We want to add a wardrobe with drawers for a child's room, free-standing and painted, that looks at home among 1950s furniture. Buyers are families with children of about four to ten in small heated bedrooms. Plan on 200 a year. We're a furniture works with panel saws, planers, moulders, routers, boring jigs, a lathe, veneer and bending presses, an edge bander and a spray shop. Local firms do metalwork, upholstery, glass and plastics for us, and fittings come from trade catalogues.

It has to fit in 1,400 wide, 500 deep and 1,650 high, everything shut but handles and fixings included, against a wall with an 18 mm skirting. Clothes go on 320 mm children's hangers with at least 850 of drop, and a shelf needs 200 clear above it. We need two drawers with 110 clear height and one with 260 for blankets, all opening at least 220. They mustn't drop out by accident, but must come out for cleaning. I'd also like a surface for a lamp and toys no higher than 950. Allow 15 kg of hanging clothes, 8 kg on the shelf and 4 kg in each drawer.

A six-year-old should manage any loaded drawer with 40 N or less. The cupboard door should stay shut by itself, lock with a key, and swing back at least 170 degrees out of the way. It must stand safely with everything open. Sooner or later a 25 kg child will hang on an open drawer or sit on the low surface, and it mustn't tip over or break. Two people have to carry it empty, so 70 kg at most.

## Design

**What the child does to it**

Stored clothes are a light load. I rate the rail at 200 N, the shelf at 100 N and each drawer at 50 N, all above the brief. The hard case is a 25 kg child on the pull of an open drawer. With 250 mm of travel and a 30 mm pull, the lever in front of the feet is 280 mm, so 250 N × 0.28 m = 70 N m tries to tip the wardrobe.

With 120 mm of drawer still in the case, the front edge carries 250 × (280 + 120)/120 ≈ 830 N. The pulls sit up to 60 mm off centre, so one side takes about 490 N. A child hanging from a corner of the front is worse: one side then takes all of 250 × (250 + 120)/120 ≈ 770 N. With the drawer's own load I allow 870 N. Two 8 mm dowels share that at about 9 N/mm², and the strength test must load a corner too.

**Two heights side by side**

| Choice | Taken | Alternative | Why it loses |
|---|---|---|---|
| Layout | Cupboard 525 wide beside a chest 715 wide | Drawers under the hanging space | 850 + 200 + 480 mm of clear heights, plus drawer bottoms 48, rails 66, shelf 18 and top 42, make 1,704 mm before any feet. The limit is 1,650 |
| Drawer travel | 250 mm | 300 mm | Leaves 70 mm in the case: 250 × 400/70 ≈ 1,430 N on the front edge |
| Drawer running | Wooden ledges with glide tape | Steel ball slides | Lighter to pull, but they narrow the box by about 25 mm and need a catch to stay shut |
| Backs | 12 mm plywood | 4 mm plywood | Loses 1.18 m² × 8 mm × 650 kg/m³ ≈ 6 kg at the rear, or 24 N m against tipping |
| Hanging rail | Steel tube 14 × 2 | 14 mm beech rod | 200 N at mid-span gives about 90 N/mm², close to beech's breaking stress |
| Drawer fronts | Plywood | Solid beech | At 0.4 % per 1 % moisture, a 3 % swing moves 320 mm by 3.8 mm. The clearance is 1.5 mm |

The chest's top is 855 mm high and serves as the lamp surface. Each case is a dowelled beech frame. The chest has no inner side panel, because the cupboard's panel closes that end. Six screws join the cases and can be reached with the drawers out, the lowest one at the back only after the ballast is unscrewed.

**Hanging space in a 400 mm case**

The rail runs across the cupboard at mid-depth. A 320 mm hanger clears the front and back stiles by 5 mm each. The tube spans 473 mm between bearers and works at about 120 N/mm², half of the steel's yield. Its ends drop into notches 12 mm deep, and the shelf shuts them in.

A channel 12 mm deep in the shelf's underside gives hooks 41 mm above the tube. Without it they would have 29.

**Drawers that stop, yet come out**

The boxes slide on rebated beech runners. A runner between two drawers guides the upper one and keeps the lower one from tipping. Taped, the drawers have 1.5 mm of vertical clearance and 0.75 mm at each side.

A wooden turn button behind the rail above each drawer overlaps the drawer's back by 9 mm and stops it at 250 mm. Turned aside by a hand inside the drawer, it lets the box out. The back stiles are the closing stops.

The deep front carries a false divider, so that the chest still hints at four equal drawers, but only one pull, in its lower half. With 5 kg in it the drawer weighs 121 N, centred 79 mm in front of the case at the stop. Pulled 74 mm up, its back presses on the runners above with (121 × 79 + 38 × 74)/(120 + 0.12 × 320) ≈ 78 N. The front edge takes 121 + 78 = 199 N and each side 38 × 60/120 = 19 N, so 0.12 × (78 + 199 + 2 × 19) ≈ 38 N moves it. A pull in the upper half would need about 50 N, and 46 with 4 kg.

**A tall door that shuts flat**

The door is 460 × 1,266 × 22 mm: a 19 mm beech frame under a 3 mm plywood skin. It weighs about 4.5 kg with its fittings, and three hinges rated at 10 kg a pair carry it. The pins stand in front of the face, so it swings 192 degrees before it meets its stile.

A rod lock holds the door at the edge, top and bottom, each entering the case by 6.5 mm. A 3 kg magnet holds it when unlocked. Stops at the head and floor overlap the door by 3.5 mm.

**Feet and wall**

Four stepped feet put their soles out at the corners. A fifth runs under the joint between the cases, raked back 160 mm so that it is little seen.

Two steel angles on the cupboard's top reach 20 mm behind the case to clear the skirting. Their wall holes are 1,480 mm up. Even if the wardrobe had no weight, the child's 70 N m and the loaded drawers' 10 N m would pull them with only 80/1.48 ≈ 54 N.

The wardrobe must also stand without them. With the door and all the loaded drawers open, its own 71 N m would lose to the 80 from child and drawers. So a steel plate of 570 × 150 × 12 mm is screwed inside the chest's back, low behind the deep drawer, which clears it by 6 mm when shut. Its 8 kg lie 0.38 m behind the front and add 80 N × 0.38 m ≈ 30 N m, making 101 against 80.

**Materials and processes at 200 a year**

This volume pays for jigs, but not for dies or moulds.

| Pieces | Material | Process | What it asks of the shape |
|---|---|---|---|
| Stiles, rails, runners | Beech | Sawn from planed, grooved or rebated strip; bored in jigs; a few routed | One section along the length |
| Top mouldings | Beech | Moulded in lengths, mitred | One profile for both tops |
| Corner feet | Beech | Stepped on the router, bored | Level grain, for a long-grain glue face on top |
| Pulls | Beech | Reeded strip, sawn aslant | Constant section |
| Side panels, backs, tops, door skin | Plywood | Sawn; backs, skin and cupboard top bored; tops' edges rounded | Stock thicknesses |
| Floor, shelf | Plywood | Routed | Inside corners of 3 mm radius |
| Drawer fronts, sides, backs | Plywood | Routed joints and grooves | Cuts from one face, and from the ends of the fronts |
| Hanging rail | Mild steel | Sawn tube, blackened | Stock size |
| Ballast | Mild steel | Sawn flat bar, drilled and countersunk, blackened | Stock size, 150 × 12 |

The outside, apart from the chest's back, and the cupboard's inside are painted. Drawer boxes are stained and waxed, and runners and glue faces stay bare. Hinges, rod lock, catch, wall angles, glide tape, dowels and screws are bought.

**Order of assembly**

1. Lay the cupboard's back frame on the bench. Add the side rails, panels, hanging rail, floor and shelf, and close it with the front frame.
2. Fit the seam strip, top filler, door stop, catch and middle foot.
3. Build the chest in the same way, then add its stop blocks and tape.
4. Screw the cases together. Add the corner feet, mouldings and tops.
5. Slide in the drawers and fit their buttons with screws driven from behind. Screw the ballast to the chest's back, then screw on both backs.
6. Hang the finished door and fit the wall angles.

**Check against the brief**

| Target | Verdict |
|---|---|
| 1,400 × 500 × 1,650 mm | Met: 1,240 × 450 × 1,490 with pulls and wall angles |
| 18 mm skirting | Met: 20 mm allowed |
| Low surface up to 950 mm | Met: 855 |
| 320 mm hangers, 850 mm drop | Met: 5 mm clear at each end; 953 from under the rail to the floor |
| 200 mm above the shelf | Met: 223 under the top side and back rails |
| Drawers 110, 110 and 260 mm clear | Met: 121, 121 and 293 under the buttons |
| Open 220 mm, held, removable | Met: 250 |
| Stored loads | Rail met by calculation; the rest to be tested |
| 40 N to open | Estimated 38 N for the deep drawer at the stop with 5 kg, and up to 29 for the small ones; to be tested |
| Door shuts, locks, swings 170 degrees | Met: 192 degrees |
| Stands with everything open | Estimated 101 N m holds it against 10 N m from loaded drawers; to be tested |
| Child on a drawer | Without the wall angles, and with the door and all the loaded drawers open, an estimated 71 + 30 = 101 N m holds it against 80; stability and strength are to be tested |
| Child on the low surface | To be tested |
| 70 kg | About 68 kg with the ballast, an estimate to be weighed |

**Weak spots**

- With one pull on the deep front, the chest looks less like four equal drawers.
- If the tape wears until friction reaches 0.2, the estimates at the stop rise to 58 N for a small drawer and 70 N for the deep one. A wear test must show that the tape keeps every drawer within 40 N, or a harder-wearing one is needed.
- Until the ballast is tested, safety depends on the buyer fixing both angles. Wall screws and plugs must suit the wall and are not supplied.
- The thick backs and the ballast add weight to carry, and leave only about 2 kg below the limit.

Please keep the wardrobe off sale until it has passed the tipping and strength tests for a child on a drawer and on the low surface, without the wall angles.

design.py (build123d, millimetres) builds the pieces and their assembly, and ends with product, the parts list, where each made piece names the folder of its shop programs. Its other words: bodies: what moves as one, the first standing still; joins: how the copies of a body hold; joints: a tree, each at 0 in the pose drawn; holds_by: the pair that keeps a setting, or hand, or load; stops: copies that meet at the end of a range; order: each copy with the way it comes from, and how far; show: about six seconds of the product at work; carries: the load of its use; yearly: how many are made in a year; spec: the ratings, loads, sizes and flows of such a product. Part 1 of 2:

FILE: design.py
"""Combination wardrobe: a hanging cupboard and a chest of three drawers, in dowelled beech frames with plywood panels."""
from build123d import *
# Wooden edges are drawn sharp; they are eased by 1 when sanded

HEIGHT, WIDTH, DEPTH, CUPBOARD_W = 1460, 1240, 400, 525
FOOT_H, FOOT_STEPS, FOOT_R, QUIRK_W, QUIRK_D = 75, (80, 65, 50, 35), 6, 2, 1.5  # a quirk parts each step from the next
MIDDLE_T, MIDDLE_NOSE, MIDDLE_SOLE_Y = 45, (15, 6), 160  # foot under both cases: thickness, its nose's set-back and height, where its sole begins
STEP, STEP_R = 12, 10  # each of the three rounded steps of a top
MOULD_W, MOULD_H = 45, 30

# Frames
STILE_W, INNER_W, OUTER_W, BACK_W = 30, 20, 45, 45  # stiles: cupboard front, chest inner and outer, cupboard back
FRONT_T, BACK_T, SIDE_T = 40, 18, 26  # thickness of the front, back and side frames
RAIL_H, DIVIDER_H = 50, 22
CORNER_R, CORNER_STOP, RUN_OUT = 12, 35, 20  # rounded outer corners: radius, distance from the stile's ends, radius of the run-out
PLY, LIP, GROOVE = 4, 4, 8  # side panel, the wood outside it, and the groove's depth
PLAY, SLACK = 0.4, 1  # across a groove, and round what lies between frames
BACK_PLY, BACK_LIP = 12, 12  # the backs, thick to weigh against open drawers, and the wood beside their rebates
STRIP_W, STRIP_T, STRIP_GAP = 7, 8, 3  # strip in the seam between the cases
BATTEN_Z, BEARER_Z, SHELF_T, FLOOR_T = 815, 1077, 18, 6
TUBE_D, TUBE_WALL, TUBE_SEAT = 14, 2, 12  # hanging rail, and its seat in the bearers
TUBE_Z = 14
CHANNEL_W, CHANNEL_D = 110, 12  # in the shelf's underside: a hook has over 40 clear above the rail
GUIDE_W, LEDGE_W, STOP_W = 18, 20, 13  # drawer runners, and the part of the back stiles that stops a drawer
TAPE_W, TAPE_T = 19, 0.25  # glide tape on runners, kickers and guides
SMALL_H = 150
DEEP_H = 2 * SMALL_H + DIVIDER_H

SILL_Z, TALL_Z = FOOT_H + RAIL_H, HEIGHT - STEP - MOULD_H
LEVELS = (SILL_Z, SILL_Z + DEEP_H + DIVIDER_H, SILL_Z + DEEP_H + SMALL_H + 2 * DIVIDER_H)  # the drawers slide at these heights
CHEST_Z = LEVELS[2] + SMALL_H + DIVIDER_H
CHEST_W, BACK_Y = WIDTH - CUPBOARD_W, DEPTH - BACK_PLY - BACK_T
SIDE_L, SIDE_Y = BACK_Y - FRONT_T, (BACK_Y + FRONT_T) / 2
DOORWAY, CUPBOARD_X = CUPBOARD_W - 2 * STILE_W, CUPBOARD_W / 2
OPENING, CHEST_X = CHEST_W - INNER_W - OUTER_W, (CUPBOARD_W + INNER_W + WIDTH - OUTER_W) / 2
TALL_BACK_L, CHEST_BACK_L = CUPBOARD_W - 2 * BACK_W, OPENING - 2 * STOP_W
TALL_RAILS = (FOOT_H, BATTEN_Z, TALL_Z)  # back rails: bottom, middle, and the top one turned over
CHEST_RAILS = (FOOT_H, LEVELS[1] - RAIL_H, CHEST_Z)
HEAD_Z = TALL_Z - DIVIDER_H  # top of the doorway

# Dowels and screws
DOWEL_D, DOWEL_L, SHORT_L, SHALLOW, DEEP = 8, 30, 25, 13, 19  # holes are SHALLOW, but DEEP in the ends of rails
RAIL_Z, SIDE_X, SILL_Y, DIVIDER_Y = (24, 40), 17, 13, (11, 29)  # places in the rails' ends
FOOT_IN, FOOT_OUT, BACK_FOOT_Y = 15, 70, BACK_T / 2  # from a foot's outer faces; the last from the front of the back frame
FOOT_SCREWS = [(FOOT_OUT, FOOT_IN), (FOOT_IN, FOOT_OUT)]  # up into both sills; a dowel between them goes into the stile
REAR_FOOT_Y, FOOT_RISE = BACK_Y + BACK_FOOT_Y + FOOT_IN, FOOT_H / len(FOOT_STEPS)
MIDDLE_PITCH, TOP_PITCH, TOP_Y = 120, 240, 28
SIDE_DOWELS = [(SIDE_X, z) for z in RAIL_Z]
RUNNER_DOWELS = [(-GUIDE_W / 2, z) for z in RAIL_Z]
SILL_DOWELS = [(SILL_Y, z) for z in RAIL_Z]
BACK_DOWELS = [(BACK_T / 2, z) for z in RAIL_Z]
DIVIDER_DOWELS = [(y, DIVIDER_H / 2) for y in DIVIDER_Y]
PANEL_SCREW, HINGE_SCREW, PULL_SCREW = (3, 25), (3.5, 20), (3.5, 35)  # diameter and length
FRONT_SCREW, BACK_SCREW, LOCK_SCREW, SLEEVE_SCREW = (4, 45), (4, 55), (3, 25), (3, 16)
FOOT_SCREW, BUTTON_SCREW = PULL_SCREW, (3.5, 30)
CATCH_SCREW, STRIKE_SCREW, BRACKET_SCREW = LOCK_SCREW, (3, 16), (4, 35)
PILOT, CLEARANCE = {3: 2.1, 3.5: 2.5, 4: 2.8}, {3: 3.4, 3.5: 4, 4: 4.5}
JOIN_Z, JOIN_Y, SUNK = (200, 400, 730), 11, 0.1  # screws between the cases, the rear ones behind the groove; how far a head lies under the wood
BACK_EDGE, BACK_FIRST, BACK_PITCH, BACK_SPREAD = 22, 170, 195, 160  # screws of the backs: up the stiles, and two in each rail

# Ballast: a steel plate of 8 kg inside the chest's back, behind the deep drawer and just clear of the back sill
BALLAST_L, BALLAST_H, BALLAST_T, BALLAST_Z = 570, 150, 12, SILL_Z + SLACK
BALLAST_SCREW, BALLAST_HOLES = HINGE_SCREW, [(x, z) for x in (-255, 0, 255) for z in (30, 120)]

# Anti-tip brackets on the cupboard's top: they reach 20 past the back to clear a skirting, and each takes a 5 mm screw that suits the wall
BRACKET_L, BRACKET_H, BRACKET_W, BRACKET_T, BRACKET_SPREAD = 50, 30, 40, 2, 320
WALL_HOLE, WALL_HOLE_Z = 5.5, 20
BRACKET_HOLES = [(s * BRACKET_W / 4, (DEPTH - BACK_Y) / 2) for s in (-1, 1)]
BRACKET_X = [CUPBOARD_X + s * BRACKET_SPREAD / 2 for s in (-1, 1)]
BRACKET_SCREWS = [(x + dx, BACK_Y + y) for x in BRACKET_X for dx, y in BRACKET_HOLES]

# Drawers
DRAWER_OUT = (320, 230, 110)
SIDE_GAP, TOP_GAP = 1, 2
DRAWER_W, FACE_T, WALL_T = OPENING - 2 * SIDE_GAP, 18, 15
END_T, TONGUE, BOTTOM_T, BOTTOM_Z = 12, 6, 6, 10  # back, corner joints and bottom
WALL_L, INSIDE_W = BACK_Y - TONGUE, DRAWER_W - 2 * WALL_T
END_Y, END_DROP = WALL_L - END_T, 2  # the back's inner face; it is lower than the sides, to let the air out
STROKE = 250  # a turn button stops a drawer here, with a third of it in the case; turned aside, it lets the drawer come out
BUTTON_W, BUTTON_T, BUTTON_DROP = 20, 8, 24  # it hangs so far under its screw, in the way of the drawer's back
BUTTON_SWING = 143  # either way, until it meets the bottom of the drawer above; the top one turns all round
BUTTON_TURNED = [90 * (out > STROKE) for out in DRAWER_OUT]
STOPPER_W, STOPPER_L, STOPPER_DOWELS = 60, END_Y - STROKE - BUTTON_T - FRONT_T, (-18, 18)  # block that carries a button behind the rail
FALSE_T = 4
PULL_L, PULL_H, PULL_SLANT, PULL_SHIFT = 178, 30, 10, 40  # the pulls step to the right going down, and their ends lean the same way
REEDS = ((4, 7, 8), (14, 1, 8), (23, -8, 7))  # each reed: out from the front, height, radius
PULL_PITCH, PULL_SCREW_Z, HOLLOW = 128, 3, ((-17, -5), (0, -5))  # its screws, and the room for the fingers
PULL_Z = (SMALL_H - TOP_GAP) / 2
PULLS_ON = ([(1.5 * PULL_SHIFT, PULL_Z)], [(-0.5 * PULL_SHIFT, PULL_Z)], [(-1.5 * PULL_SHIFT, PULL_Z)])  # low on the deep front, where it takes less force

# Door
DOOR_OPEN, DOOR_WIDEST = 79, 192
DOOR_GAP, DOOR_T, SKIN_T, DOOR_FRAME = 2.5, 22, 3, 60
DOOR_X, DOOR_Z = STILE_W + DOOR_GAP, SILL_Z + DOOR_GAP
DOOR_W, DOOR_H = DOORWAY - 2 * DOOR_GAP, HEAD_Z - DOOR_GAP - DOOR_Z
DOOR_DOWELS = [((DOOR_T + SKIN_T) / 2, z) for z in (20, 44)]
DOOR_PULL_X, DOOR_PULL_Z = DOOR_W - 100, 690
BLOCK_W, BLOCK_H = 70, 200  # block behind the door's pull
HINGE_L, HINGE_W, HINGE_T, KNUCKLE, HINGE_PIN = 60, 40, 1.2, 5.2, 2.8  # butt hinge 60 x 40
HINGE_HOLES, HINGE_Z = [(11.5, s) for s in (-22, 0, 22)], (150, DOOR_H / 2, DOOR_H - 150)
HINGE_HOLE, HINGE_SINK, KNUCKLES = 3.9, 6.3, 5
HINGE_SCREWS = [(y - KNUCKLE / 2, z + dz) for z in HINGE_Z for y, dz in HINGE_HOLES]
RECESS, RECESS_W = KNUCKLE - DOOR_GAP, 21  # the hinges are let wholly into the case
LOCK_Z, LOCK_H, LOCK_W, LOCK_T, BACKSET = 571, 106, 48, 12, 24
BARREL_D, BARREL_L, PLUG_D, CAM_T, KEYHOLE, LOCK_PLAY = 16, 25, 11, 3, 16.5, 0.2
LOCK_RIVETS, RIVET_D = (38, 17, -8, -19), 3
LOCK_HOLES = [(x, z) for x in (-12, 12) for z in (-44, 44)]
BOLT_Z, BOLT_H, BOLT_T, THROW, KEY_TURN = 24, 22, 4, 10, 180
ROD_D, ROD_X, ROD_Y, ROD_IN = 6, DOOR_W - BACKSET - SLACK, 4, 30  # the rods reach ROD_IN into the lock
SLEEVE_L, SLEEVE_W, SLEEVE_T = 40, 18, 1  # guides for the rods
SLEEVE_Z, SLEEVE_HOLES = (28, DOOR_H - 28), [(-12, z) for z in (-10, 10)]
NOSE_END = DOOR_X + ROD_X - SLEEVE_W - 5  # the door's lower stop ends short of the locking rod
BUFFER_L, BUFFER_H, BUFFER_X = 50, 6, 378  # its upper stop, which carries the catch, and that stop's place along the door
CATCH_L, CATCH_W, CATCH_H, CATCH_BLOCK, CATCH_EAR, CATCH_PITCH = 40, 13, 13, 20, 3, 30  # magnetic catch 40 x 13
CATCH_SLOT, POLE, POLE_PITCH, POLE_PROUD = (6, 3.5), (16, 1.5), 7.5, 0.8
STRIKE_L, STRIKE_W, STRIKE_T, STRIKE_PITCH, STRIKE_SINK = 30, 12, 1.2, 23, 5.4  # its strike plate
CATCH_HOLES = [(s * CATCH_PITCH / 2, (CATCH_W + POLE_PROUD) / 2) for s in (-1, 1)]
BUFFER_SCREWS = [(DOOR_X + BUFFER_X + x, DOOR_T + STRIKE_T + y) for x, y in CATCH_HOLES]
STRIKE_Z = BUFFER_H + CATCH_H / 2 - DOOR_GAP  # under the door's top
SLOT_W = 6  # routed slots; inside corners of recesses and notches keep half of it as their radius

LOW = (Align.MIN, Align.MIN)
UP, DOWN, LEFT, RIGHT, FORE, AFT = (0, 0, 1), (0, 0, -1), (-1, 0, 0), (1, 0, 0), (0, -1, 0), (0, 1, 0)


def bore(points, way, d=DOWEL_D, depth=SHALLOW, sink=0):
    """Drills the piece in hand from each point along way."""
    with Locations(*[Plane(p, z_dir=-Vector(way)) for p in points]):
        CounterSinkHole(d / 2, sink / 2, depth, 90) if sink else Hole(d / 2, depth)


def pilot_size(screw, passed):
    """Diameter and depth, for a screw that has already passed so far through another piece."""
    return PILOT[screw[0]], screw[1] - passed + 1


def pilot(points, way, screw, passed):
    bore(points, way, *pilot_size(screw, passed))


def countersink(points, way, screw, depth):
    bore(points, way, CLEARANCE[screw[0]], depth, 2 * (screw[0] + SUNK))


def block(x, y, z, mode=Mode.ADD):
    """A box between two values on each axis."""
    with Locations((x[0], y[0], z[0])):
        Box(x[1] - x[0], y[1] - y[0], z[1] - z[0], align=Align.MIN, mode=mode)


def board(width, depth, height):
    with BuildPart() as piece:
        Box(width, depth, height, align=Align.MIN)
    return piece.part


def heights(*rails):
    """Where the dowels of these rails meet a stile; a rail at the top of a case is turned over."""
    return [z + (-dz if z in (TALL_Z, CHEST_Z) else dz) for z in rails for dz in RAIL_Z]


TALL_SIDE = [(SIDE_X, z) for z in heights(FOOT_H, BATTEN_Z, BEARER_Z, TALL_Z)]
CHEST_SIDE = [(SIDE_X, z) for z in heights(FOOT_H, CHEST_Z)]
RUNNER_Z = heights(*[z - DIVIDER_H for z in LEVELS], CHEST_Z)
INNER_SIDE = [(INNER_W - GUIDE_W / 2, z) for z in RUNNER_Z]
OUTER_SIDE = CHEST_SIDE + [(OUTER_W - GUIDE_W / 2, z) for z in RUNNER_Z]


# Stiles: drawn as on the left of a case, the outer corner on the z axis, heights from the floor

def front_stile(width, top, side, rails, rounded_from=FOOT_H + CORNER_STOP):
    with BuildPart() as stile:
        block((0, width), (0, FRONT_T), (FOOT_H, top))
        if rounded_from:
            block((LIP, LIP + PLY + PLAY), (FRONT_T - GROOVE, FRONT_T), (FOOT_H, top), Mode.SUBTRACT)
            with BuildSketch() as corner:
                with Locations((0, CORNER_R - RUN_OUT)):
                    Rectangle(CORNER_R, RUN_OUT, align=LOW)
                with Locations((CORNER_R, CORNER_R)):
                    Circle(CORNER_R, mode=Mode.SUBTRACT)
            extrude(corner.sketch.moved(Pos(Z=rounded_from)), top - CORNER_STOP - rounded_from, UP, mode=Mode.SUBTRACT)
            for z, way in ((rounded_from, LEFT), (top - CORNER_STOP, RIGHT)):
                revolve(corner.sketch.moved(Pos(Z=z)).faces(), Axis((0, CORNER_R - RUN_OUT, z), way), 90, mode=Mode.SUBTRACT)
        bore([(x, FRONT_T, z) for x, z in side], FORE)
        bore([(width, SILL_Y, z) for z in heights(FOOT_H)] + [(width, y, z - dz) for z in rails for y, dz in DIVIDER_DOWELS], LEFT)
    return stile.part


def back_stile(width, top, side, rails, panelled=True, foot=True):
    with BuildPart() as stile:
        block((0, width), (0, BACK_T + BACK_PLY), (FOOT_H, top))
        block((BACK_LIP, width), (BACK_T, BACK_T + BACK_PLY), (FOOT_H, top), Mode.SUBTRACT)
        if panelled:
            block((LIP, LIP + PLY + PLAY), (0, GROOVE), (FOOT_H, top), Mode.SUBTRACT)
        else:
            countersink([(width, JOIN_Y, z) for z in JOIN_Z], LEFT, BACK_SCREW, width)
        if foot:
            bore([(FOOT_IN, BACK_FOOT_Y, FOOT_H)], UP)
        bore([(x, 0, z) for x, z in side], AFT)
        bore([(width, BACK_T / 2, z) for z in heights(*rails)], LEFT)
        pilot([(BACK_EDGE, BACK_T, z) for z in range(BACK_FIRST, top, BACK_PITCH)], FORE, PANEL_SCREW, BACK_PLY)
    return stile.part


def make_hinge_stile():
    with BuildPart() as stile:
        add(front_stile(STILE_W, TALL_Z, TALL_SIDE, [TALL_Z]))
        with BuildSketch(Plane.YZ.offset(STILE_W)):
            with Locations(*[(0, DOOR_Z + z) for z in HINGE_Z]):
                RectangleRounded(2 * RECESS_W, HINGE_L + 2 * PLAY, SLOT_W / 2)
        extrude(amount=-RECESS, mode=Mode.SUBTRACT)
        pilot([(STILE_W - RECESS, y, DOOR_Z + z) for y, z in HINGE_SCREWS], LEFT, HINGE_SCREW, HINGE_T)
        bore([(FOOT_IN, FOOT_IN, FOOT_H)], UP)
    return stile.part


def make_lock_stile():
    with BuildPart() as stile:
        add(front_stile(STILE_W, TALL_Z, TALL_SIDE, [TALL_Z], CHEST_Z + CORNER_STOP))
        with BuildSketch(Plane.YZ):  # rebate for the seam strip
            with Locations((0, CHEST_Z + STRIP_GAP)):
                RectangleRounded(2 * STRIP_T, CHEST_Z, SLOT_W / 2, align=(Align.CENTER, Align.MAX))
        extrude(amount=STRIP_W, mode=Mode.SUBTRACT)
        with BuildSketch(Plane.YZ.offset(STILE_W)):  # mortise for the bolt
            with Locations((DOOR_T + LOCK_T / 2, DOOR_Z + LOCK_Z + BOLT_Z)):
                SlotCenterToCenter(BOLT_H + 2, SLOT_W, rotation=90)
        extrude(amount=-THROW, mode=Mode.SUBTRACT)
        pilot([(0, FRONT_T / 2, z) for z in JOIN_Z], RIGHT, FRONT_SCREW, INNER_W)
        mirror(about=Plane.YZ, mode=Mode.REPLACE)
    return stile.part


def make_inner_stile():
    with BuildPart() as stile:
        add(front_stile(INNER_W, CHEST_Z, INNER_SIDE, [*LEVELS[1:], CHEST_Z], None))
        countersink([(INNER_W, FRONT_T / 2, z) for z in JOIN_Z], LEFT, FRONT_SCREW, INNER_W)
    return stile.part


def make_outer_stile():
    with BuildPart() as stile:
        add(front_stile(OUTER_W, CHEST_Z, OUTER_SIDE, [*LEVELS[1:], CHEST_Z]))
        bore([(FOOT_IN, FOOT_IN, FOOT_H)], UP)
        mirror(about=Plane.YZ, mode=Mode.REPLACE)
    return stile.part


def make_left_back_stile():
    return back_stile(BACK_W, TALL_Z, TALL_SIDE, TALL_RAILS)


def make_right_back_stile():
    with BuildPart() as stile:
        add(back_stile(BACK_W, TALL_Z, TALL_SIDE, TALL_RAILS, foot=False))
        pilot([(0, JOIN_Y, z) for z in JOIN_Z], RIGHT, BACK_SCREW, INNER_W + STOP_W)
        mirror(about=Plane.YZ, mode=Mode.REPLACE)
    return stile.part


def make_inner_back_stile():
    return back_stile(INNER_W + STOP_W, CHEST_Z, INNER_SIDE, CHEST_RAILS, panelled=False, foot=False)


def make_outer_back_stile():
    return mirror(back_stile(OUTER_W + STOP_W, CHEST_Z, OUTER_SIDE, CHEST_RAILS), Plane.YZ)


# Rails across the cases: along x, about their middle

def rail(length, y, height, dowels, holes=()):
    """holes: those in its faces, each as place, way, diameter and, unless it is SHALLOW, depth."""
    with BuildPart() as piece:
        block((-length / 2, length / 2), y, (0, height))
        for s in (-1, 1):
            bore([(s * length / 2, y, z) for y, z in dowels], (-s, 0, 0), depth=DEEP)
        for place, *hole in holes:
            bore([place], *hole)
    return piece.part


def rod_hole(z, way):  # takes the end of a locking rod
    return (DOOR_X + ROD_X - CUPBOARD_X, DOOR_T + ROD_Y, z), way, ROD_D + 2 * SLACK


def foot_hole(x, y):
    return (x, y, 0), UP, *pilot_size(FOOT_SCREW, FOOT_RISE)


TOP_HOLES = [((s * TOP_PITCH / 2, TOP_Y, DIVIDER_H), DOWN, DOWEL_D) for s in (-1, 1)]
BACK_HOLES = [((s * BACK_SPREAD / 2, BACK_T, RAIL_H / 2), FORE, *pilot_size(PANEL_SCREW, BACK_PLY)) for s in (-1, 1)]
BUFFER_HOLES = [((x - CUPBOARD_X, y, 0), UP, *pilot_size(CATCH_SCREW, CATCH_EAR + BUFFER_H)) for x, y in BUFFER_SCREWS]
STOPPER_HOLES = [((x, FRONT_T, DIVIDER_H / 2), FORE, DOWEL_D) for x in STOPPER_DOWELS]


def make_cupboard_sill():
    return rail(DOORWAY, (0, FRONT_T), RAIL_H, SILL_DOWELS, [foot_hole(FOOT_OUT - CUPBOARD_X, FOOT_IN), rod_hole(RAIL_H, DOWN)])


def make_cupboard_head():
    return rail(DOORWAY, (0, FRONT_T), DIVIDER_H, DIVIDER_DOWELS, [*TOP_HOLES, *BUFFER_HOLES, rod_hole(0, UP)])


def make_door_stop():
    with BuildPart() as piece:
        block([DOOR_X + BUFFER_X + s * BUFFER_L / 2 for s in (-1, 1)], (DOOR_T, FRONT_T), (0, BUFFER_H))
        bore([(x, y, 0) for x, y in BUFFER_SCREWS], UP, CLEARANCE[CATCH_SCREW[0]])
    return piece.part


def make_cupboard_back_rail():
    return rail(TALL_BACK_L, (0, BACK_T), RAIL_H, BACK_DOWELS, BACK_HOLES)


def make_cupboard_back_sill():
    return rail(TALL_BACK_L, (0, BACK_T), RAIL_H, BACK_DOWELS, BACK_HOLES + [foot_hole(FOOT_OUT - CUPBOARD_X, BACK_FOOT_Y)])


def make_chest_sill():
    return rail(OPENING, (0, FRONT_T), RAIL_H, SILL_DOWELS, [foot_hole(WIDTH - FOOT_OUT - CHEST_X, FOOT_IN)])


def make_divider():
    return rail(OPENING, (0, FRONT_T), DIVIDER_H, DIVIDER_DOWELS, STOPPER_HOLES)


def make_chest_head():
    return rail(OPENING, (0, FRONT_T), DIVIDER_H, DIVIDER_DOWELS, TOP_HOLES + STOPPER_HOLES)


def make_chest_back_rail():
    return rail(CHEST_BACK_L, (0, BACK_T), RAIL_H, BACK_DOWELS, BACK_HOLES)


def make_chest_back_sill():
    return rail(CHEST_BACK_L, (0, BACK_T), RAIL_H, BACK_DOWELS, BACK_HOLES + [foot_hole(WIDTH - FOOT_OUT - CHEST_X, BACK_FOOT_Y)])

# Rails from front to back: along y, about their middle

def side_member(x, dowels):
    with BuildPart() as piece:
        block(x, (-SIDE_L / 2, SIDE_L / 2), (0, RAIL_H))
        for s in (-1, 1):
            bore([(x, s * SIDE_L / 2, z) for x, z in dowels], (0, -s, 0), depth=DEEP)
    return piece.part


def grooved_member():
    with BuildPart() as piece:
        add(side_member((0, SIDE_T), SIDE_DOWELS))
        block((LIP, LIP + PLY + PLAY), (-SIDE_L / 2, SIDE_L / 2), (RAIL_H - GROOVE, RAIL_H), Mode.SUBTRACT)
    return piece.part


def make_side_sill():  # drilled for the feet both ways round, so that it fits either end
    with BuildPart() as piece:
        add(grooved_member())
        pilot([(FOOT_IN, s * (y - SIDE_Y), 0) for y in (FOOT_OUT, REAR_FOOT_Y - FOOT_OUT) for s in (-1, 1)], UP, FOOT_SCREW, FOOT_RISE)
    return piece.part


def make_middle_sill():  # stands on the middle foot
    with BuildPart() as piece:
        add(grooved_member())
        bore([(SIDE_T / 2, s * MIDDLE_PITCH / 2, 0) for s in (-1, 1)], UP)
    return piece.part


def make_side_head():
    with BuildPart() as piece:
        add(grooved_member())
        bore([(SIDE_X, s * TOP_PITCH / 2, 0) for s in (-1, 1)], UP)
    return piece.part

def make_batten():
    return side_member((LIP + PLY, SIDE_T), SIDE_DOWELS)


def make_bearer():
    with BuildPart() as bearer:
        add(make_batten())
        with BuildSketch(Plane.YZ.offset(SIDE_T)):  # the hanging rail drops in here, and the shelf shuts it in
            with Locations((0, RAIL_H)):
                SlotCenterToCenter(2 * (RAIL_H - TUBE_Z), TUBE_D + PLAY, rotation=90)
        extrude(amount=-TUBE_SEAT, mode=Mode.SUBTRACT)
    return bearer.part


def make_runner():  # ledge and side guide in one; turned over, it is the top drawer's kicker
    with BuildPart() as runner:
        add(side_member((-GUIDE_W, 0), RUNNER_DOWELS))
        block((0, LEDGE_W), (-SIDE_L / 2, SIDE_L / 2), (0, DIVIDER_H))
    return runner.part


def make_hanging_rail():
    with BuildPart() as tube:
        with BuildSketch(Plane.YZ):
            Circle(TUBE_D / 2)
            Circle(TUBE_D / 2 - TUBE_WALL, mode=Mode.SUBTRACT)
        extrude(amount=CUPBOARD_X - SIDE_T + TUBE_SEAT - SLACK, both=True)
    return tube.part


def make_seam_strip():
    return board(STRIP_W, STRIP_T, CHEST_Z - FOOT_H)


def make_foot():  # about its outer corner, at the top; it is stepped along the side as along the front
    with BuildPart() as foot:
        for plane, way, mode in ((Plane.XZ, AFT, Mode.ADD), (Plane.YZ, RIGHT, Mode.INTERSECT)):
            with BuildSketch(plane) as outline:
                for k, length in enumerate(FOOT_STEPS, 1):
                    Rectangle(length, k * FOOT_RISE, align=(Align.MIN, Align.MAX))
                fillet([outline.vertices().sort_by_distance((x, -k * FOOT_RISE))[0] for k, x in enumerate(FOOT_STEPS, 1)], FOOT_R)
                with Locations(*[(0, -k * FOOT_RISE) for k in range(1, len(FOOT_STEPS))]):
                    Rectangle(QUIRK_D, QUIRK_W, align=(Align.MIN, Align.MAX), mode=Mode.SUBTRACT)
            extrude(amount=FOOT_STEPS[0], dir=way, mode=mode)
        bore([(FOOT_IN, FOOT_IN, 0)], DOWN)
        countersink([(x, y, -FOOT_RISE) for x, y in FOOT_SCREWS], UP, FOOT_SCREW, FOOT_RISE)
    return foot.part


def make_middle_foot():  # runs from front to back under the four stiles where the cases meet
    (nose_y, nose_h), end = MIDDLE_NOSE, BACK_Y + BACK_T
    with BuildPart() as foot:
        with BuildSketch(Plane.YZ):
            Polygon((MIDDLE_SOLE_Y, 0), (end, 0), (end, FOOT_H), (nose_y, FOOT_H), (nose_y, FOOT_H - nose_h), align=None)
        extrude(amount=-MIDDLE_T)
        bore([(-INNER_W - SIDE_T / 2, SIDE_Y + s * MIDDLE_PITCH / 2, FOOT_H) for s in (-1, 1)], DOWN)
    return foot.part


# Panels

TUCK = GROOVE - SLACK  # how far a side panel enters its grooves


def side_panel(top):
    with BuildPart() as panel:
        block((LIP, LIP + PLY), (-SIDE_L / 2 - TUCK, SIDE_L / 2 + TUCK), (SILL_Z - TUCK, top - RAIL_H + TUCK))
    return panel.part


def make_cupboard_panel():
    return side_panel(TALL_Z)


def make_chest_panel():
    return side_panel(CHEST_Z)


def back_screws(width, middle, rails):
    up_stiles = [(x, BACK_PLY, z) for x in (BACK_EDGE, width - BACK_EDGE) for z in range(BACK_FIRST, rails[2], BACK_PITCH)]
    return up_stiles + [(middle + s * BACK_SPREAD / 2, BACK_PLY, z + RAIL_H / 2) for s in (-1, 1) for z in (*rails[:2], rails[2] - RAIL_H)]


TALL_SCREWS, CHEST_SCREWS = back_screws(CUPBOARD_W, CUPBOARD_X, TALL_RAILS), back_screws(CHEST_W, CHEST_X - CUPBOARD_W, CHEST_RAILS)


def case_back(width, top, screws):
    with BuildPart() as back:
        block((BACK_LIP + SLACK, width - BACK_LIP - SLACK), (0, BACK_PLY), (FOOT_H + SLACK, top - SLACK))
        countersink(screws, FORE, PANEL_SCREW, BACK_PLY)
    return back.part


def make_cupboard_back():
    return case_back(CUPBOARD_W, TALL_Z, TALL_SCREWS)


def make_chest_back():  # carries the ballast
    with BuildPart() as back:
        add(case_back(CHEST_W, CHEST_Z, CHEST_SCREWS))
        pilot([(CHEST_X - CUPBOARD_W + x, 0, BALLAST_Z + z) for x, z in BALLAST_HOLES], AFT, BALLAST_SCREW, BALLAST_T)
    return back.part


def make_ballast():  # about the middle of its lower edge, from its front face
    with BuildPart() as plate:
        Box(BALLAST_L, BALLAST_T, BALLAST_H, align=(Align.CENTER, Align.MIN, Align.MIN))
        countersink([(x, 0, z) for x, z in BALLAST_HOLES], AFT, BALLAST_SCREW, BALLAST_T)
    return plate.part


def deck(thickness, nose):
    """A board notched round the back stiles; a nose runs forward between the front stiles."""
    half, back = CUPBOARD_X - LIP - PLY - SLACK, TALL_BACK_L / 2 - SLACK
    with BuildPart() as piece:
        with BuildSketch() as outline:
            with Locations((0, FRONT_T + SLACK)):
                Rectangle(2 * half, SIDE_L - 2 * SLACK, align=(Align.CENTER, Align.MIN))
                Rectangle(2 * back, SIDE_L + BACK_T - 2 * SLACK, align=(Align.CENTER, Align.MIN))
            inside = [(s * back, BACK_Y - SLACK) for s in (-1, 1)]
            if nose:
                with Locations((nose[0], DOOR_T)):
                    Rectangle(nose[1] - nose[0], FRONT_T, align=LOW)
                inside += [(x, FRONT_T + SLACK) for x in nose]
            fillet([outline.vertices().sort_by_distance(p)[0] for p in inside], SLOT_W / 2)
        extrude(amount=thickness)
    return piece.part


def make_shelf():  # drawn underside up
    with BuildPart() as shelf:
        add(deck(SHELF_T, None))
        with Locations((0, SIDE_Y, SHELF_T)):
            Box(CUPBOARD_W, CHANNEL_W, 2 * CHANNEL_D, mode=Mode.SUBTRACT)
    return shelf.part


def make_floor():  # its nose is the door's lower stop, and ends short of the locking rod
    return deck(FLOOR_T, (SLACK - DOORWAY / 2, NOSE_END - CUPBOARD_X))


# Tops: a mitred moulding gives the two lower steps, a plywood panel the third

def moulding(length, mitres, dowels):
    """Along x from 0, its stepped face toward -y."""
    with BuildPart() as piece:
        with BuildSketch(Plane.YZ) as section:
            Polygon((0, 0), (MOULD_W, 0), (MOULD_W, MOULD_H), (STEP, MOULD_H), (STEP, MOULD_H - STEP), (0, MOULD_H - STEP), align=None)
            fillet([section.vertices().sort_by_distance(p)[0] for p in ((STEP, MOULD_H), (0, MOULD_H - STEP))], STEP_R)
        extrude(amount=length)
        for x in mitres:
            split(bisect_by=Plane((x, 0, 0), z_dir=(-1 if x else 1, -1, 0)))
        bore([(dowels[0] + s * TOP_PITCH / 2, dowels[1], 0) for s in (-1, 1)], UP)
    return piece.part


def make_cupboard_moulding():
    return moulding(CUPBOARD_W, (0, CUPBOARD_W), (CUPBOARD_X, TOP_Y))


def make_chest_moulding():
    return moulding(CHEST_W, (CHEST_W,), (CHEST_X - CUPBOARD_W, TOP_Y))


def make_left_moulding():
    return moulding(DEPTH, (DEPTH,), (DEPTH - SIDE_Y, SIDE_X))


def make_right_moulding():
    return moulding(DEPTH, (0,), (SIDE_Y, SIDE_X))


def make_cupboard_top_strip():  # closes the top at the back, and takes the brackets' screws
    with BuildPart() as strip:
        add(board(CUPBOARD_W - 2 * MOULD_W - SLACK, DEPTH - BACK_Y, MOULD_H))
        pilot([(x - MOULD_W, y - BACK_Y, MOULD_H) for x, y in BRACKET_SCREWS], DOWN, BRACKET_SCREW, BRACKET_T + STEP)
    return strip.part


def make_chest_top_strip():
    return board(CHEST_W - MOULD_W - SLACK, DEPTH - BACK_Y, MOULD_H)


def make_top_bearer():
    return board(INNER_W + LEDGE_W, BACK_Y - MOULD_W - SLACK, MOULD_H)


def make_top_filler():  # carries the chest's top on to the cupboard's side panel, between the stiles
    return board(LIP, SIDE_L - PLAY, MOULD_H + STEP)


def top_panel(width, left_stepped):
    with BuildPart() as panel:
        block((2 * STEP * left_stepped, width - 2 * STEP), (2 * STEP, DEPTH), (0, STEP))
        rim = panel.edges().group_by(Axis.Z)[-1]
        sides = rim.filter_by(Axis.Y).sort_by(Axis.X)
        fillet([rim.sort_by(Axis.Y)[0], *(sides if left_stepped else sides[1:])], STEP_R)
    return panel.part


def make_cupboard_top():
    with BuildPart() as top:
        add(top_panel(CUPBOARD_W, True))
        bore([(x, y, STEP) for x, y in BRACKET_SCREWS], DOWN, CLEARANCE[BRACKET_SCREW[0]], STEP)
    return top.part


def make_chest_top():
    return top_panel(CHEST_W, False)


# Drawers: origin at the middle of the front's lower edge

BOTTOM_SLOT = (BOTTOM_Z, BOTTOM_Z + BOTTOM_T + PLAY)


def drawer_front(opening, pulls):
    half, high = DRAWER_W / 2, opening - TOP_GAP
    with BuildPart() as front:
        block((-half, half), (0, FACE_T), (0, high))
        for s in (-1, 1):  # interlocking corner joint: a lip covers the side's end, a tongue hooks into it
            block(sorted((s * half, s * INSIDE_W / 2)), (TONGUE, FACE_T - TONGUE), (0, high), Mode.SUBTRACT)
            block(sorted((s * half, s * (INSIDE_W / 2 + TONGUE - PLAY))), (TONGUE, FACE_T), (0, high), Mode.SUBTRACT)
        block((-half, half), (FACE_T - TONGUE, FACE_T), BOTTOM_SLOT, Mode.SUBTRACT)
        countersink([(x + s * PULL_PITCH / 2, FACE_T, z + PULL_SCREW_Z) for x, z in pulls for s in (-1, 1)], FORE, PULL_SCREW, FACE_T)
    return front.part


def drawer_side(opening):  # x from its inner face, y from its middle
    half, high = WALL_L / 2, opening - TOP_GAP
    with BuildPart() as side:
        block((0, WALL_T), (-half, half), (0, high))
        for s in (-1, 1):  # trenches for the tongues of front and back
            block((0, TONGUE), sorted((s * (half - TONGUE + PLAY), s * (half - 2 * TONGUE))), (0, high), Mode.SUBTRACT)
        block((0, TONGUE), (-half, half), BOTTOM_SLOT, Mode.SUBTRACT)
    return side.part


def drawer_back(opening):  # y from its outer face
    half, high = INSIDE_W / 2, opening - TOP_GAP - END_DROP
    with BuildPart() as back:
        block((-half, half), (-END_T, 0), (0, high))
        block((PLAY - half - TONGUE, half + TONGUE - PLAY), (-TONGUE, 0), (0, high))
        block((-half, half), (-END_T, TONGUE - END_T), BOTTOM_SLOT, Mode.SUBTRACT)
    return back.part


def make_deep_front():
    return drawer_front(DEEP_H, PULLS_ON[0])


def make_middle_front():
    return drawer_front(SMALL_H, PULLS_ON[1])


def make_top_front():
    return drawer_front(SMALL_H, PULLS_ON[2])


def make_small_side():
    return drawer_side(SMALL_H)


def make_deep_side():
    return drawer_side(DEEP_H)


def make_small_back():
    return drawer_back(SMALL_H)


def make_deep_back():
    return drawer_back(DEEP_H)


def make_drawer_bottom():
    return board(INSIDE_W + 2 * (TONGUE - SLACK), END_Y - FACE_T + 2 * (TONGUE - SLACK), BOTTOM_T)


def make_stop_block():  # about the button's screw, from the rail's rear face
    with BuildPart() as piece:
        Box(STOPPER_W, STOPPER_L, BUTTON_W, align=(Align.CENTER, Align.MIN, Align.CENTER))
        bore([(x, 0, 0) for x in STOPPER_DOWELS], AFT, depth=DEEP)
        pilot([(0, STOPPER_L, 0)], FORE, BUTTON_SCREW, BUTTON_T)
    return piece.part


def make_turn_button():  # about its screw, from its rear face
    with BuildPart() as button:
        with BuildSketch(Plane.XZ):
            with Locations((0, BUTTON_W / 2)):
                SlotOverall(BUTTON_DROP + BUTTON_W / 2, BUTTON_W, rotation=90, align=(Align.MAX, Align.CENTER))
        extrude(amount=BUTTON_T)
        countersink([(0, 0, 0)], FORE, BUTTON_SCREW, BUTTON_T)
    return button.part


def make_false_divider():
    with BuildPart() as strip:
        Box(DRAWER_W, FALSE_T, DIVIDER_H, align=(Align.CENTER, Align.MAX, Align.CENTER))
        fillet(strip.edges().filter_by(Axis.X).group_by(Axis.Y)[0], 2)
    return strip.part


def make_pull():
    with BuildPart() as piece:
        with BuildSketch(Plane.YZ):
            for out, high, radius in REEDS:
                with Locations((-out, high)):
                    Circle(radius)
            Polygon((0, PULL_H / 2), (-REEDS[0][0], PULL_H / 2), *[(-out, high) for out, high, _ in REEDS], *HOLLOW, align=None)
            Rectangle(PULL_H, PULL_H, align=(Align.MAX, Align.CENTER), mode=Mode.INTERSECT)
        extrude(amount=PULL_L, both=True)
        for s in (-1, 1):
            split(bisect_by=Plane((s * PULL_L / 2, 0, 0), z_dir=Vector(-s, 0, 0).rotate(Axis.Y, -PULL_SLANT)))
        pilot([(s * PULL_PITCH / 2, 0, PULL_SCREW_Z) for s in (-1, 1)], FORE, PULL_SCREW, FACE_T)
    return piece.part


# Door: origin at the lower corner of its outer face on the hinge side

DOOR_PULL_SCREWS = [(DOOR_PULL_X - PULL_SCREW_Z, DOOR_T, DOOR_PULL_Z + s * PULL_PITCH / 2) for s in (-1, 1)]
LOCK_SCREWS = [(ROD_X + x, DOOR_T, LOCK_Z + z) for x, z in LOCK_HOLES]
SLEEVE_SCREWS = [(ROD_X + x, DOOR_T, z + dz) for z in SLEEVE_Z for x, dz in SLEEVE_HOLES]
DOOR_JOINTS = [(y, z) for y, dz in DOOR_DOWELS for z in (dz, DOOR_H - dz)]


def make_door_hinge_stile():
    with BuildPart() as stile:
        block((0, DOOR_FRAME), (SKIN_T, DOOR_T), (0, DOOR_H))
        bore([(DOOR_FRAME, y, z) for y, z in DOOR_JOINTS], LEFT)
        pilot([(0, y, z) for y, z in HINGE_SCREWS], RIGHT, HINGE_SCREW, HINGE_T)
    return stile.part


def make_door_lock_stile():
    with BuildPart() as stile:
        block((DOOR_W - DOOR_FRAME, DOOR_W), (SKIN_T, DOOR_T), (0, DOOR_H))
        bore([(DOOR_W - DOOR_FRAME, y, z) for y, z in DOOR_JOINTS], RIGHT)
        bore([(ROD_X, DOOR_T, LOCK_Z)], FORE, KEYHOLE, DOOR_T)
        pilot(LOCK_SCREWS, FORE, LOCK_SCREW, LOCK_T)
        pilot(SLEEVE_SCREWS, FORE, SLEEVE_SCREW, SLEEVE_T)
    return stile.part


def make_door_rail():
    return rail(DOOR_W - 2 * DOOR_FRAME, (SKIN_T, DOOR_T), DOOR_FRAME, DOOR_DOWELS)


def make_door_top_rail():
    with BuildPart() as piece:
        add(make_door_rail())
        pilot([(DOOR_W / 2 - BUFFER_X + s * STRIKE_PITCH / 2, DOOR_T, STRIKE_Z) for s in (-1, 1)], FORE, STRIKE_SCREW, STRIKE_T)
    return piece.part


def make_pull_block():
    with BuildPart() as piece:
        block((DOOR_W - DOOR_FRAME - BLOCK_W, DOOR_W - DOOR_FRAME), (SKIN_T, DOOR_T), (DOOR_PULL_Z - BLOCK_H / 2, DOOR_PULL_Z + BLOCK_H / 2))
        countersink(DOOR_PULL_SCREWS, FORE, PULL_SCREW, DOOR_T)
    return piece.part


def make_door_skin():
    with BuildPart() as skin:
        Box(DOOR_W, SKIN_T, DOOR_H, align=Align.MIN)
        bore([(ROD_X, SKIN_T, LOCK_Z)], FORE, KEYHOLE)
        bore([(x, SKIN_T, z) for x, _, z in DOOR_PULL_SCREWS], FORE, CLEARANCE[PULL_SCREW[0]])
    return skin.part


# Bought pieces

def make_dowel(length):  # drawn without its flutes
    with BuildPart() as dowel:
        Cylinder(DOWEL_D / 2, length)
        chamfer(dowel.edges().filter_by(GeomType.CIRCLE), 1)
    return dowel.part


def make_screw(d, length, round_head=False):
    head = [(d, 0), (d, 0.4 * d), (0.6 * d, 0.75 * d), (0, 0.8 * d)] if round_head else [(d, 0), (0, 0)]
    with BuildPart() as screw:
        with BuildSketch(Plane.XZ):
            Polygon((0, -length), (0.1, -length), (d / 2, 1.2 * d - length), (d / 2, 0 if round_head else -d / 2), *head, align=None)
        revolve()
        with Locations((0, 0, head[-1][1])):
            Box(2 * d, d / 5, d / 2, mode=Mode.SUBTRACT)
    return screw.part


def make_glide_tape():
    with BuildPart() as tape:
        Box(TAPE_W, BACK_Y - 2 * SLACK, TAPE_T, align=(Align.CENTER, Align.CENTER, Align.MIN))
    return tape.part


def make_wall_bracket():  # from the front edge of its seat on the top
    with BuildPart() as bracket:
        with BuildSketch(Plane.YZ) as section:
            inner = BRACKET_L - BRACKET_T
            Polygon((0, 0), (BRACKET_L, 0), (BRACKET_L, BRACKET_H), (inner, BRACKET_H), (inner, BRACKET_T), (0, BRACKET_T), align=None)
            for corner, radius in (((inner, BRACKET_T), BRACKET_T), ((BRACKET_L, 0), 2 * BRACKET_T)):
                fillet(section.vertices().sort_by_distance(corner)[0], radius)
        extrude(amount=BRACKET_W / 2, both=True)
        bore([(x, y, 0) for x, y in BRACKET_HOLES], UP, CLEARANCE[BRACKET_SCREW[0]])
        bore([(0, inner, WALL_HOLE_Z)], AFT, WALL_HOLE)
    return bracket.part

def make_catch_magnet():  # in its housing, which seats on z = 0; the poles meet the strike plate at y = 0
    with BuildPart() as catch:
        block((-CATCH_L / 2, CATCH_L / 2), (POLE_PROUD, CATCH_W), (0, CATCH_EAR))
        fillet(catch.edges().filter_by(Axis.Z), 3)
        block((-CATCH_BLOCK / 2, CATCH_BLOCK / 2), (POLE_PROUD, CATCH_W), (0, CATCH_H))
        with BuildSketch():
            with Locations(*CATCH_HOLES):
                SlotOverall(*CATCH_SLOT, rotation=90)
        extrude(amount=CATCH_EAR, mode=Mode.SUBTRACT)
        with BuildSketch(Plane.XZ):
            with Locations(*[(0, (CATCH_H + s * POLE_PITCH) / 2) for s in (-1, 1)]):
                Rectangle(*POLE)
        extrude(amount=-POLE_PROUD)
    return catch.part


def make_catch_strike():
    with BuildPart() as strike:
        with BuildSketch(Plane.XZ):
            with Locations((0, CATCH_H / 2)):
                RectangleRounded(STRIKE_L, STRIKE_W, 2)
        extrude(amount=STRIKE_T)
        bore([(s * STRIKE_PITCH / 2, 0, CATCH_H / 2) for s in (-1, 1)], FORE, CLEARANCE[STRIKE_SCREW[0]], sink=STRIKE_SINK)
    return strike.part

def make_hinge_leaf(side):
    """Drawn open flat, the pin along y: side -1 is the fixed leaf, which carries the pin."""
    pitch, root = HINGE_L / KNUCKLES, KNUCKLE / 2 + 0.2
    with BuildPart() as leaf:
        block(sorted((side * root, side * HINGE_W / 2)), (-HINGE_L / 2, HINGE_L / 2), (0, HINGE_T))
        fillet(leaf.edges().filter_by(Axis.Z).group_by(Axis.X)[-1 if side > 0 else 0], HINGE_T / 2)
        for k in range(side > 0, KNUCKLES, 2):
            y, wide = (k + 0.5) * pitch - HINGE_L / 2, pitch - 0.15 * (0 < k < KNUCKLES - 1)
            block(sorted((0, side * root)), (y - wide / 2, y + wide / 2), (0, HINGE_T))
            with Locations(Location((0, y, KNUCKLE / 2), (90, 0, 0))):
                Cylinder(KNUCKLE / 2, wide)
        with Locations(Location((0, 0, KNUCKLE / 2), (90, 0, 0))):
            Cylinder(HINGE_PIN / 2 + 0.03 * (side > 0), HINGE_L, mode=Mode.SUBTRACT if side > 0 else Mode.ADD)
        bore([(side * x, y, HINGE_T) for x, y in HINGE_HOLES], DOWN, HINGE_HOLE, HINGE_T + 1, HINGE_SINK)
    return leaf.part


def make_lock_case():  # origin on the barrel's axis, on the door's inner face
    with BuildPart() as case:
        block((BACKSET - LOCK_W, BACKSET), (0, LOCK_T), (-LOCK_H / 2, LOCK_H / 2))
        with BuildSketch(Plane.XZ):
            Circle(BARREL_D / 2)
        extrude(amount=BARREL_L)
        bore([(0, -BARREL_L, 0)], AFT, PLUG_D + LOCK_PLAY, BARREL_L)
        with BuildSketch(Plane.XZ):
            Circle(BARREL_D / 2 - 1)
        extrude(amount=-CAM_T, mode=Mode.SUBTRACT)
        for s in (-1, 1):
            bore([(0, ROD_Y, s * LOCK_H / 2)], (0, 0, -s), ROD_D + LOCK_PLAY, ROD_IN)
        with Locations((BACKSET, LOCK_T / 2, BOLT_Z)):
            Box(4 * THROW, BOLT_T + LOCK_PLAY, BOLT_H + LOCK_PLAY, mode=Mode.SUBTRACT)
        with Locations(*[(0, LOCK_T, z) for z in LOCK_RIVETS]):
            Sphere(RIVET_D / 2)
        bore([(x, LOCK_T, z) for x, z in LOCK_HOLES], FORE, CLEARANCE[LOCK_SCREW[0]], LOCK_T)
    return case.part


def make_lock_plug():
    with BuildPart() as plug:
        with BuildSketch(Plane.XZ):
            Circle(PLUG_D / 2)
        extrude(amount=BARREL_L - LOCK_PLAY / 2)
        with BuildSketch(Plane.XZ):
            Circle(BARREL_D / 2 - 1 - LOCK_PLAY)
        extrude(amount=LOCK_PLAY - CAM_T)
        with Locations((0, -DOOR_T, 0)):
            Box(2.2, 30, 7, mode=Mode.SUBTRACT)
    return plug.part


def make_lock_bolt():
    with BuildPart() as bolt:
        with Locations((BACKSET - THROW, LOCK_T / 2, BOLT_Z)):
            Box(2 * THROW, BOLT_T, BOLT_H)
    return bolt.part


def make_lock_rod(start, end):
    with BuildPart() as rod:
        with Locations((0, ROD_Y, (start + end) / 2)):
            Cylinder(ROD_D / 2, abs(end - start))
        chamfer(rod.edges().filter_by(GeomType.CIRCLE), 1)
    return rod.part


def make_rod_sleeve():
    with BuildPart() as sleeve:
        with BuildSketch():
            Rectangle(SLEEVE_W, SLEEVE_T, align=(Align.MAX, Align.MIN))
            with Locations((0, ROD_Y)):
                Circle(ROD_Y)
                Circle((ROD_D + LOCK_PLAY) / 2, mode=Mode.SUBTRACT)
        extrude(amount=SLEEVE_L / 2, both=True)
        bore([(x, SLEEVE_T, z) for x, z in SLEEVE_HOLES], FORE, CLEARANCE[SLEEVE_SCREW[0]])
    return sleeve.part


def make_key():  # kept on the shelf
    with BuildPart() as key:
        with BuildSketch():
            Circle(11)
            Rectangle(28, 6.8, align=(Align.MIN, Align.CENTER))
            with Locations((-6, 0)):
                Circle(2.5, mode=Mode.SUBTRACT)
        extrude(amount=2)
    return key.part


# Where the copies stand

def side_place(x, z, right=False):
    """A rail from front to back, turned to face into its case, and turned over at the top."""
    return Pos(x, SIDE_Y, z) * Rot(Z=180 * right) * Rot(X=180 * (z in (TALL_Z, CHEST_Z)))


def back_place(x, z):
    return Pos(x, BACK_Y, z) * Rot(Y=180 * (z in (TALL_Z, CHEST_Z)))


def pointing(point, way):
    return Location(Plane(point, z_dir=-Vector(way)))


def leaf_place(side):
    """A leaf of the shut hinge, about the pin."""
    return Location(Plane((side * KNUCKLE / 2, 0, 0), x_dir=(0, side, 0), z_dir=(-side, 0, 0)))


ENDS = ((0, TALL_Z, False), (CUPBOARD_W, TALL_Z, True), (WIDTH, CHEST_Z, True))  # the three panelled ends
SIDE_RAILS = {
    "Side sill": [side_place(x, FOOT_H, right) for x, _, right in ENDS[::2]],
    "Middle sill": [side_place(CUPBOARD_W, FOOT_H, True)],
    "Side head": [side_place(*end) for end in ENDS],
    "Batten": [side_place(x, BATTEN_Z, right) for x, _, right in ENDS[:2]],
    "Bearer": [side_place(x, BEARER_Z, right) for x, _, right in ENDS[:2]],
    "Runner": [side_place(CHEST_X + s * OPENING / 2, z, s > 0) for z in (*[z - DIVIDER_H for z in LEVELS], CHEST_Z) for s in (-1, 1)],
}
CROSS_RAILS = {  # frame: each rail's copy, place, length and dowels
    "cupboard front": [("Cupboard sill-1", Pos(CUPBOARD_X, 0, FOOT_H), DOORWAY, SILL_DOWELS),
                       ("Cupboard head-1", Pos(CUPBOARD_X, 0, HEAD_Z), DOORWAY, DIVIDER_DOWELS)],
    "cupboard back": [(name, back_place(CUPBOARD_X, z), TALL_BACK_L, BACK_DOWELS)
                      for name, z in zip(("Cupboard back sill-1", "Cupboard back rail-1", "Cupboard back rail-2"), TALL_RAILS)],
    "chest front": [("Chest sill-1", Pos(CHEST_X, 0, FOOT_H), OPENING, SILL_DOWELS)] + [
        (name, Pos(CHEST_X, 0, z - DIVIDER_H), OPENING, DIVIDER_DOWELS) for name, z in zip(("Divider-1", "Divider-2", "Chest head-1"), (*LEVELS[1:], CHEST_Z))],
    "chest back": [(name, back_place(CHEST_X, z), CHEST_BACK_L, BACK_DOWELS)
                   for name, z in zip(("Chest back sill-1", "Chest back rail-1", "Chest back rail-2"), CHEST_RAILS)],
}
STILES = {"cupboard front": ("Hinge stile-1", "Lock stile-1"), "cupboard back": ("Left back stile-1", "Right back stile-1"),
          "chest front": ("Inner stile-1", "Outer stile-1"), "chest back": ("Inner back stile-1", "Outer back stile-1"),
          "door frame": ("Door hinge stile-1", "Door lock stile-1")}

PIN = Pos(DOOR_X - KNUCKLE / 2, -KNUCKLE / 2, DOOR_Z)
SWUNG = PIN * Rot(Z=-DOOR_OPEN)
DOOR = SWUNG * Pos(KNUCKLE / 2, KNUCKLE / 2)
LOCK = DOOR * Pos(ROD_X, DOOR_T, LOCK_Z)
STRIKE = DOOR * Pos(BUFFER_X, DOOR_T + STRIKE_T, HEAD_Z - BUFFER_H - DOOR_Z) * Rot(Y=180)
CATCH = Pos(DOOR_X + BUFFER_X, DOOR_T + STRIKE_T, HEAD_Z - BUFFER_H) * Rot(Y=180)
BALLAST = Pos(CHEST_X, DEPTH - BACK_PLY - BALLAST_T, BALLAST_Z)
DOOR_RAILS = ("Door rail-1", "Door top rail-1")
CROSS_RAILS["door frame"] = [(name, DOOR * Pos(DOOR_W / 2, 0, k * DOOR_H) * Rot(Y=180 * k), DOOR_W - 2 * DOOR_FRAME, DOOR_DOWELS) for k, name in enumerate(DOOR_RAILS)]
AT = {name: place for rails in CROSS_RAILS.values() for name, place, _, _ in rails}
DRAWERS = [Pos(CHEST_X, -out, z + TAPE_T) for out, z in zip(DRAWER_OUT, LEVELS)]
STOPPERS = [place * Pos(0, FRONT_T, DIVIDER_H / 2) for _, place, _, _ in CROSS_RAILS["chest front"][1:]]
BUTTONS = [place * Pos(0, STOPPER_L + BUTTON_T) for place in STOPPERS]
TAPES = [(Pos(CHEST_X + s * (OPENING / 2 - x), BACK_Y / 2, level + z) * Rot(Y=turn), f"Runner-{2 * k + n + 2 * above}")  # each: place and runner
         for k, (level, opening) in enumerate(zip(LEVELS, (DEEP_H, SMALL_H, SMALL_H))) for n, s in ((1, -1), (2, 1))
         for x, z, turn, above in ((LEDGE_W / 2, 0, 0, False), (0, (RAIL_H - DIVIDER_H) / 2, -90 * s, False), (LEDGE_W / 2, opening, 180, True))]
WALLS = [Pos(s * INSIDE_W / 2, TONGUE + WALL_L / 2) * Rot(Z=90 - 90 * s) for s in (-1, 1)]
PULLS = [drawer * Pos(x, 0, z) for drawer, pulls in zip(DRAWERS, PULLS_ON) for x, z in pulls]
FEET = [(Pos(x, y, FOOT_H) * Rot(Z=90 * k), *above) for k, (x, y, *above) in enumerate((
    (0, 0, "Hinge stile-1", "Cupboard sill-1", "Side sill-1"), (WIDTH, 0, "Outer stile-1", "Chest sill-1", "Side sill-2"),
    (WIDTH, REAR_FOOT_Y, "Outer back stile-1", "Chest back sill-1", "Side sill-2"), (0, REAR_FOOT_Y, "Left back stile-1", "Cupboard back sill-1", "Side sill-1")))]

INSET = (DEEP - SHALLOW) / 2  # a dowel's middle lies so far inside its rail
DOWELS = []  # each: place, rail, stile, and whether it lies across the case or along its ends
for frame, rails in CROSS_RAILS.items():
    for name, place, length, dowels in rails:
        for y, z in dowels:
            ends = sorted((place * pointing((s * (length / 2 - INSET), y, z), LEFT) for s in (-1, 1)), key=lambda end: end.position.X)
            DOWELS += [(end, name, stile, "across") for end, stile in zip(ends, STILES[frame])]
for name, places in SIDE_RAILS.items():
    for k, place in enumerate(places, 1):
        for x, z in RUNNER_DOWELS if name == "Runner" else SIDE_DOWELS:
            for end in (place * pointing((x, s * (SIDE_L / 2 - INSET), z), AFT) for s in (-1, 1)):
                case, middle = ("cupboard", CUPBOARD_X) if end.position.X < CUPBOARD_W else ("chest", CHEST_X)
                frame = case + (" front" if end.position.Y < SIDE_Y else " back")
                DOWELS.append((end, f"{name}-{k}", STILES[frame][end.position.X > middle], "along"))
for k, (place, (name, *_)) in enumerate(zip(STOPPERS, CROSS_RAILS["chest front"][1:]), 1):
    DOWELS += [(place * pointing((x, INSET, 0), AFT), f"Stop block-{k}", name, "along") for x in STOPPER_DOWELS]
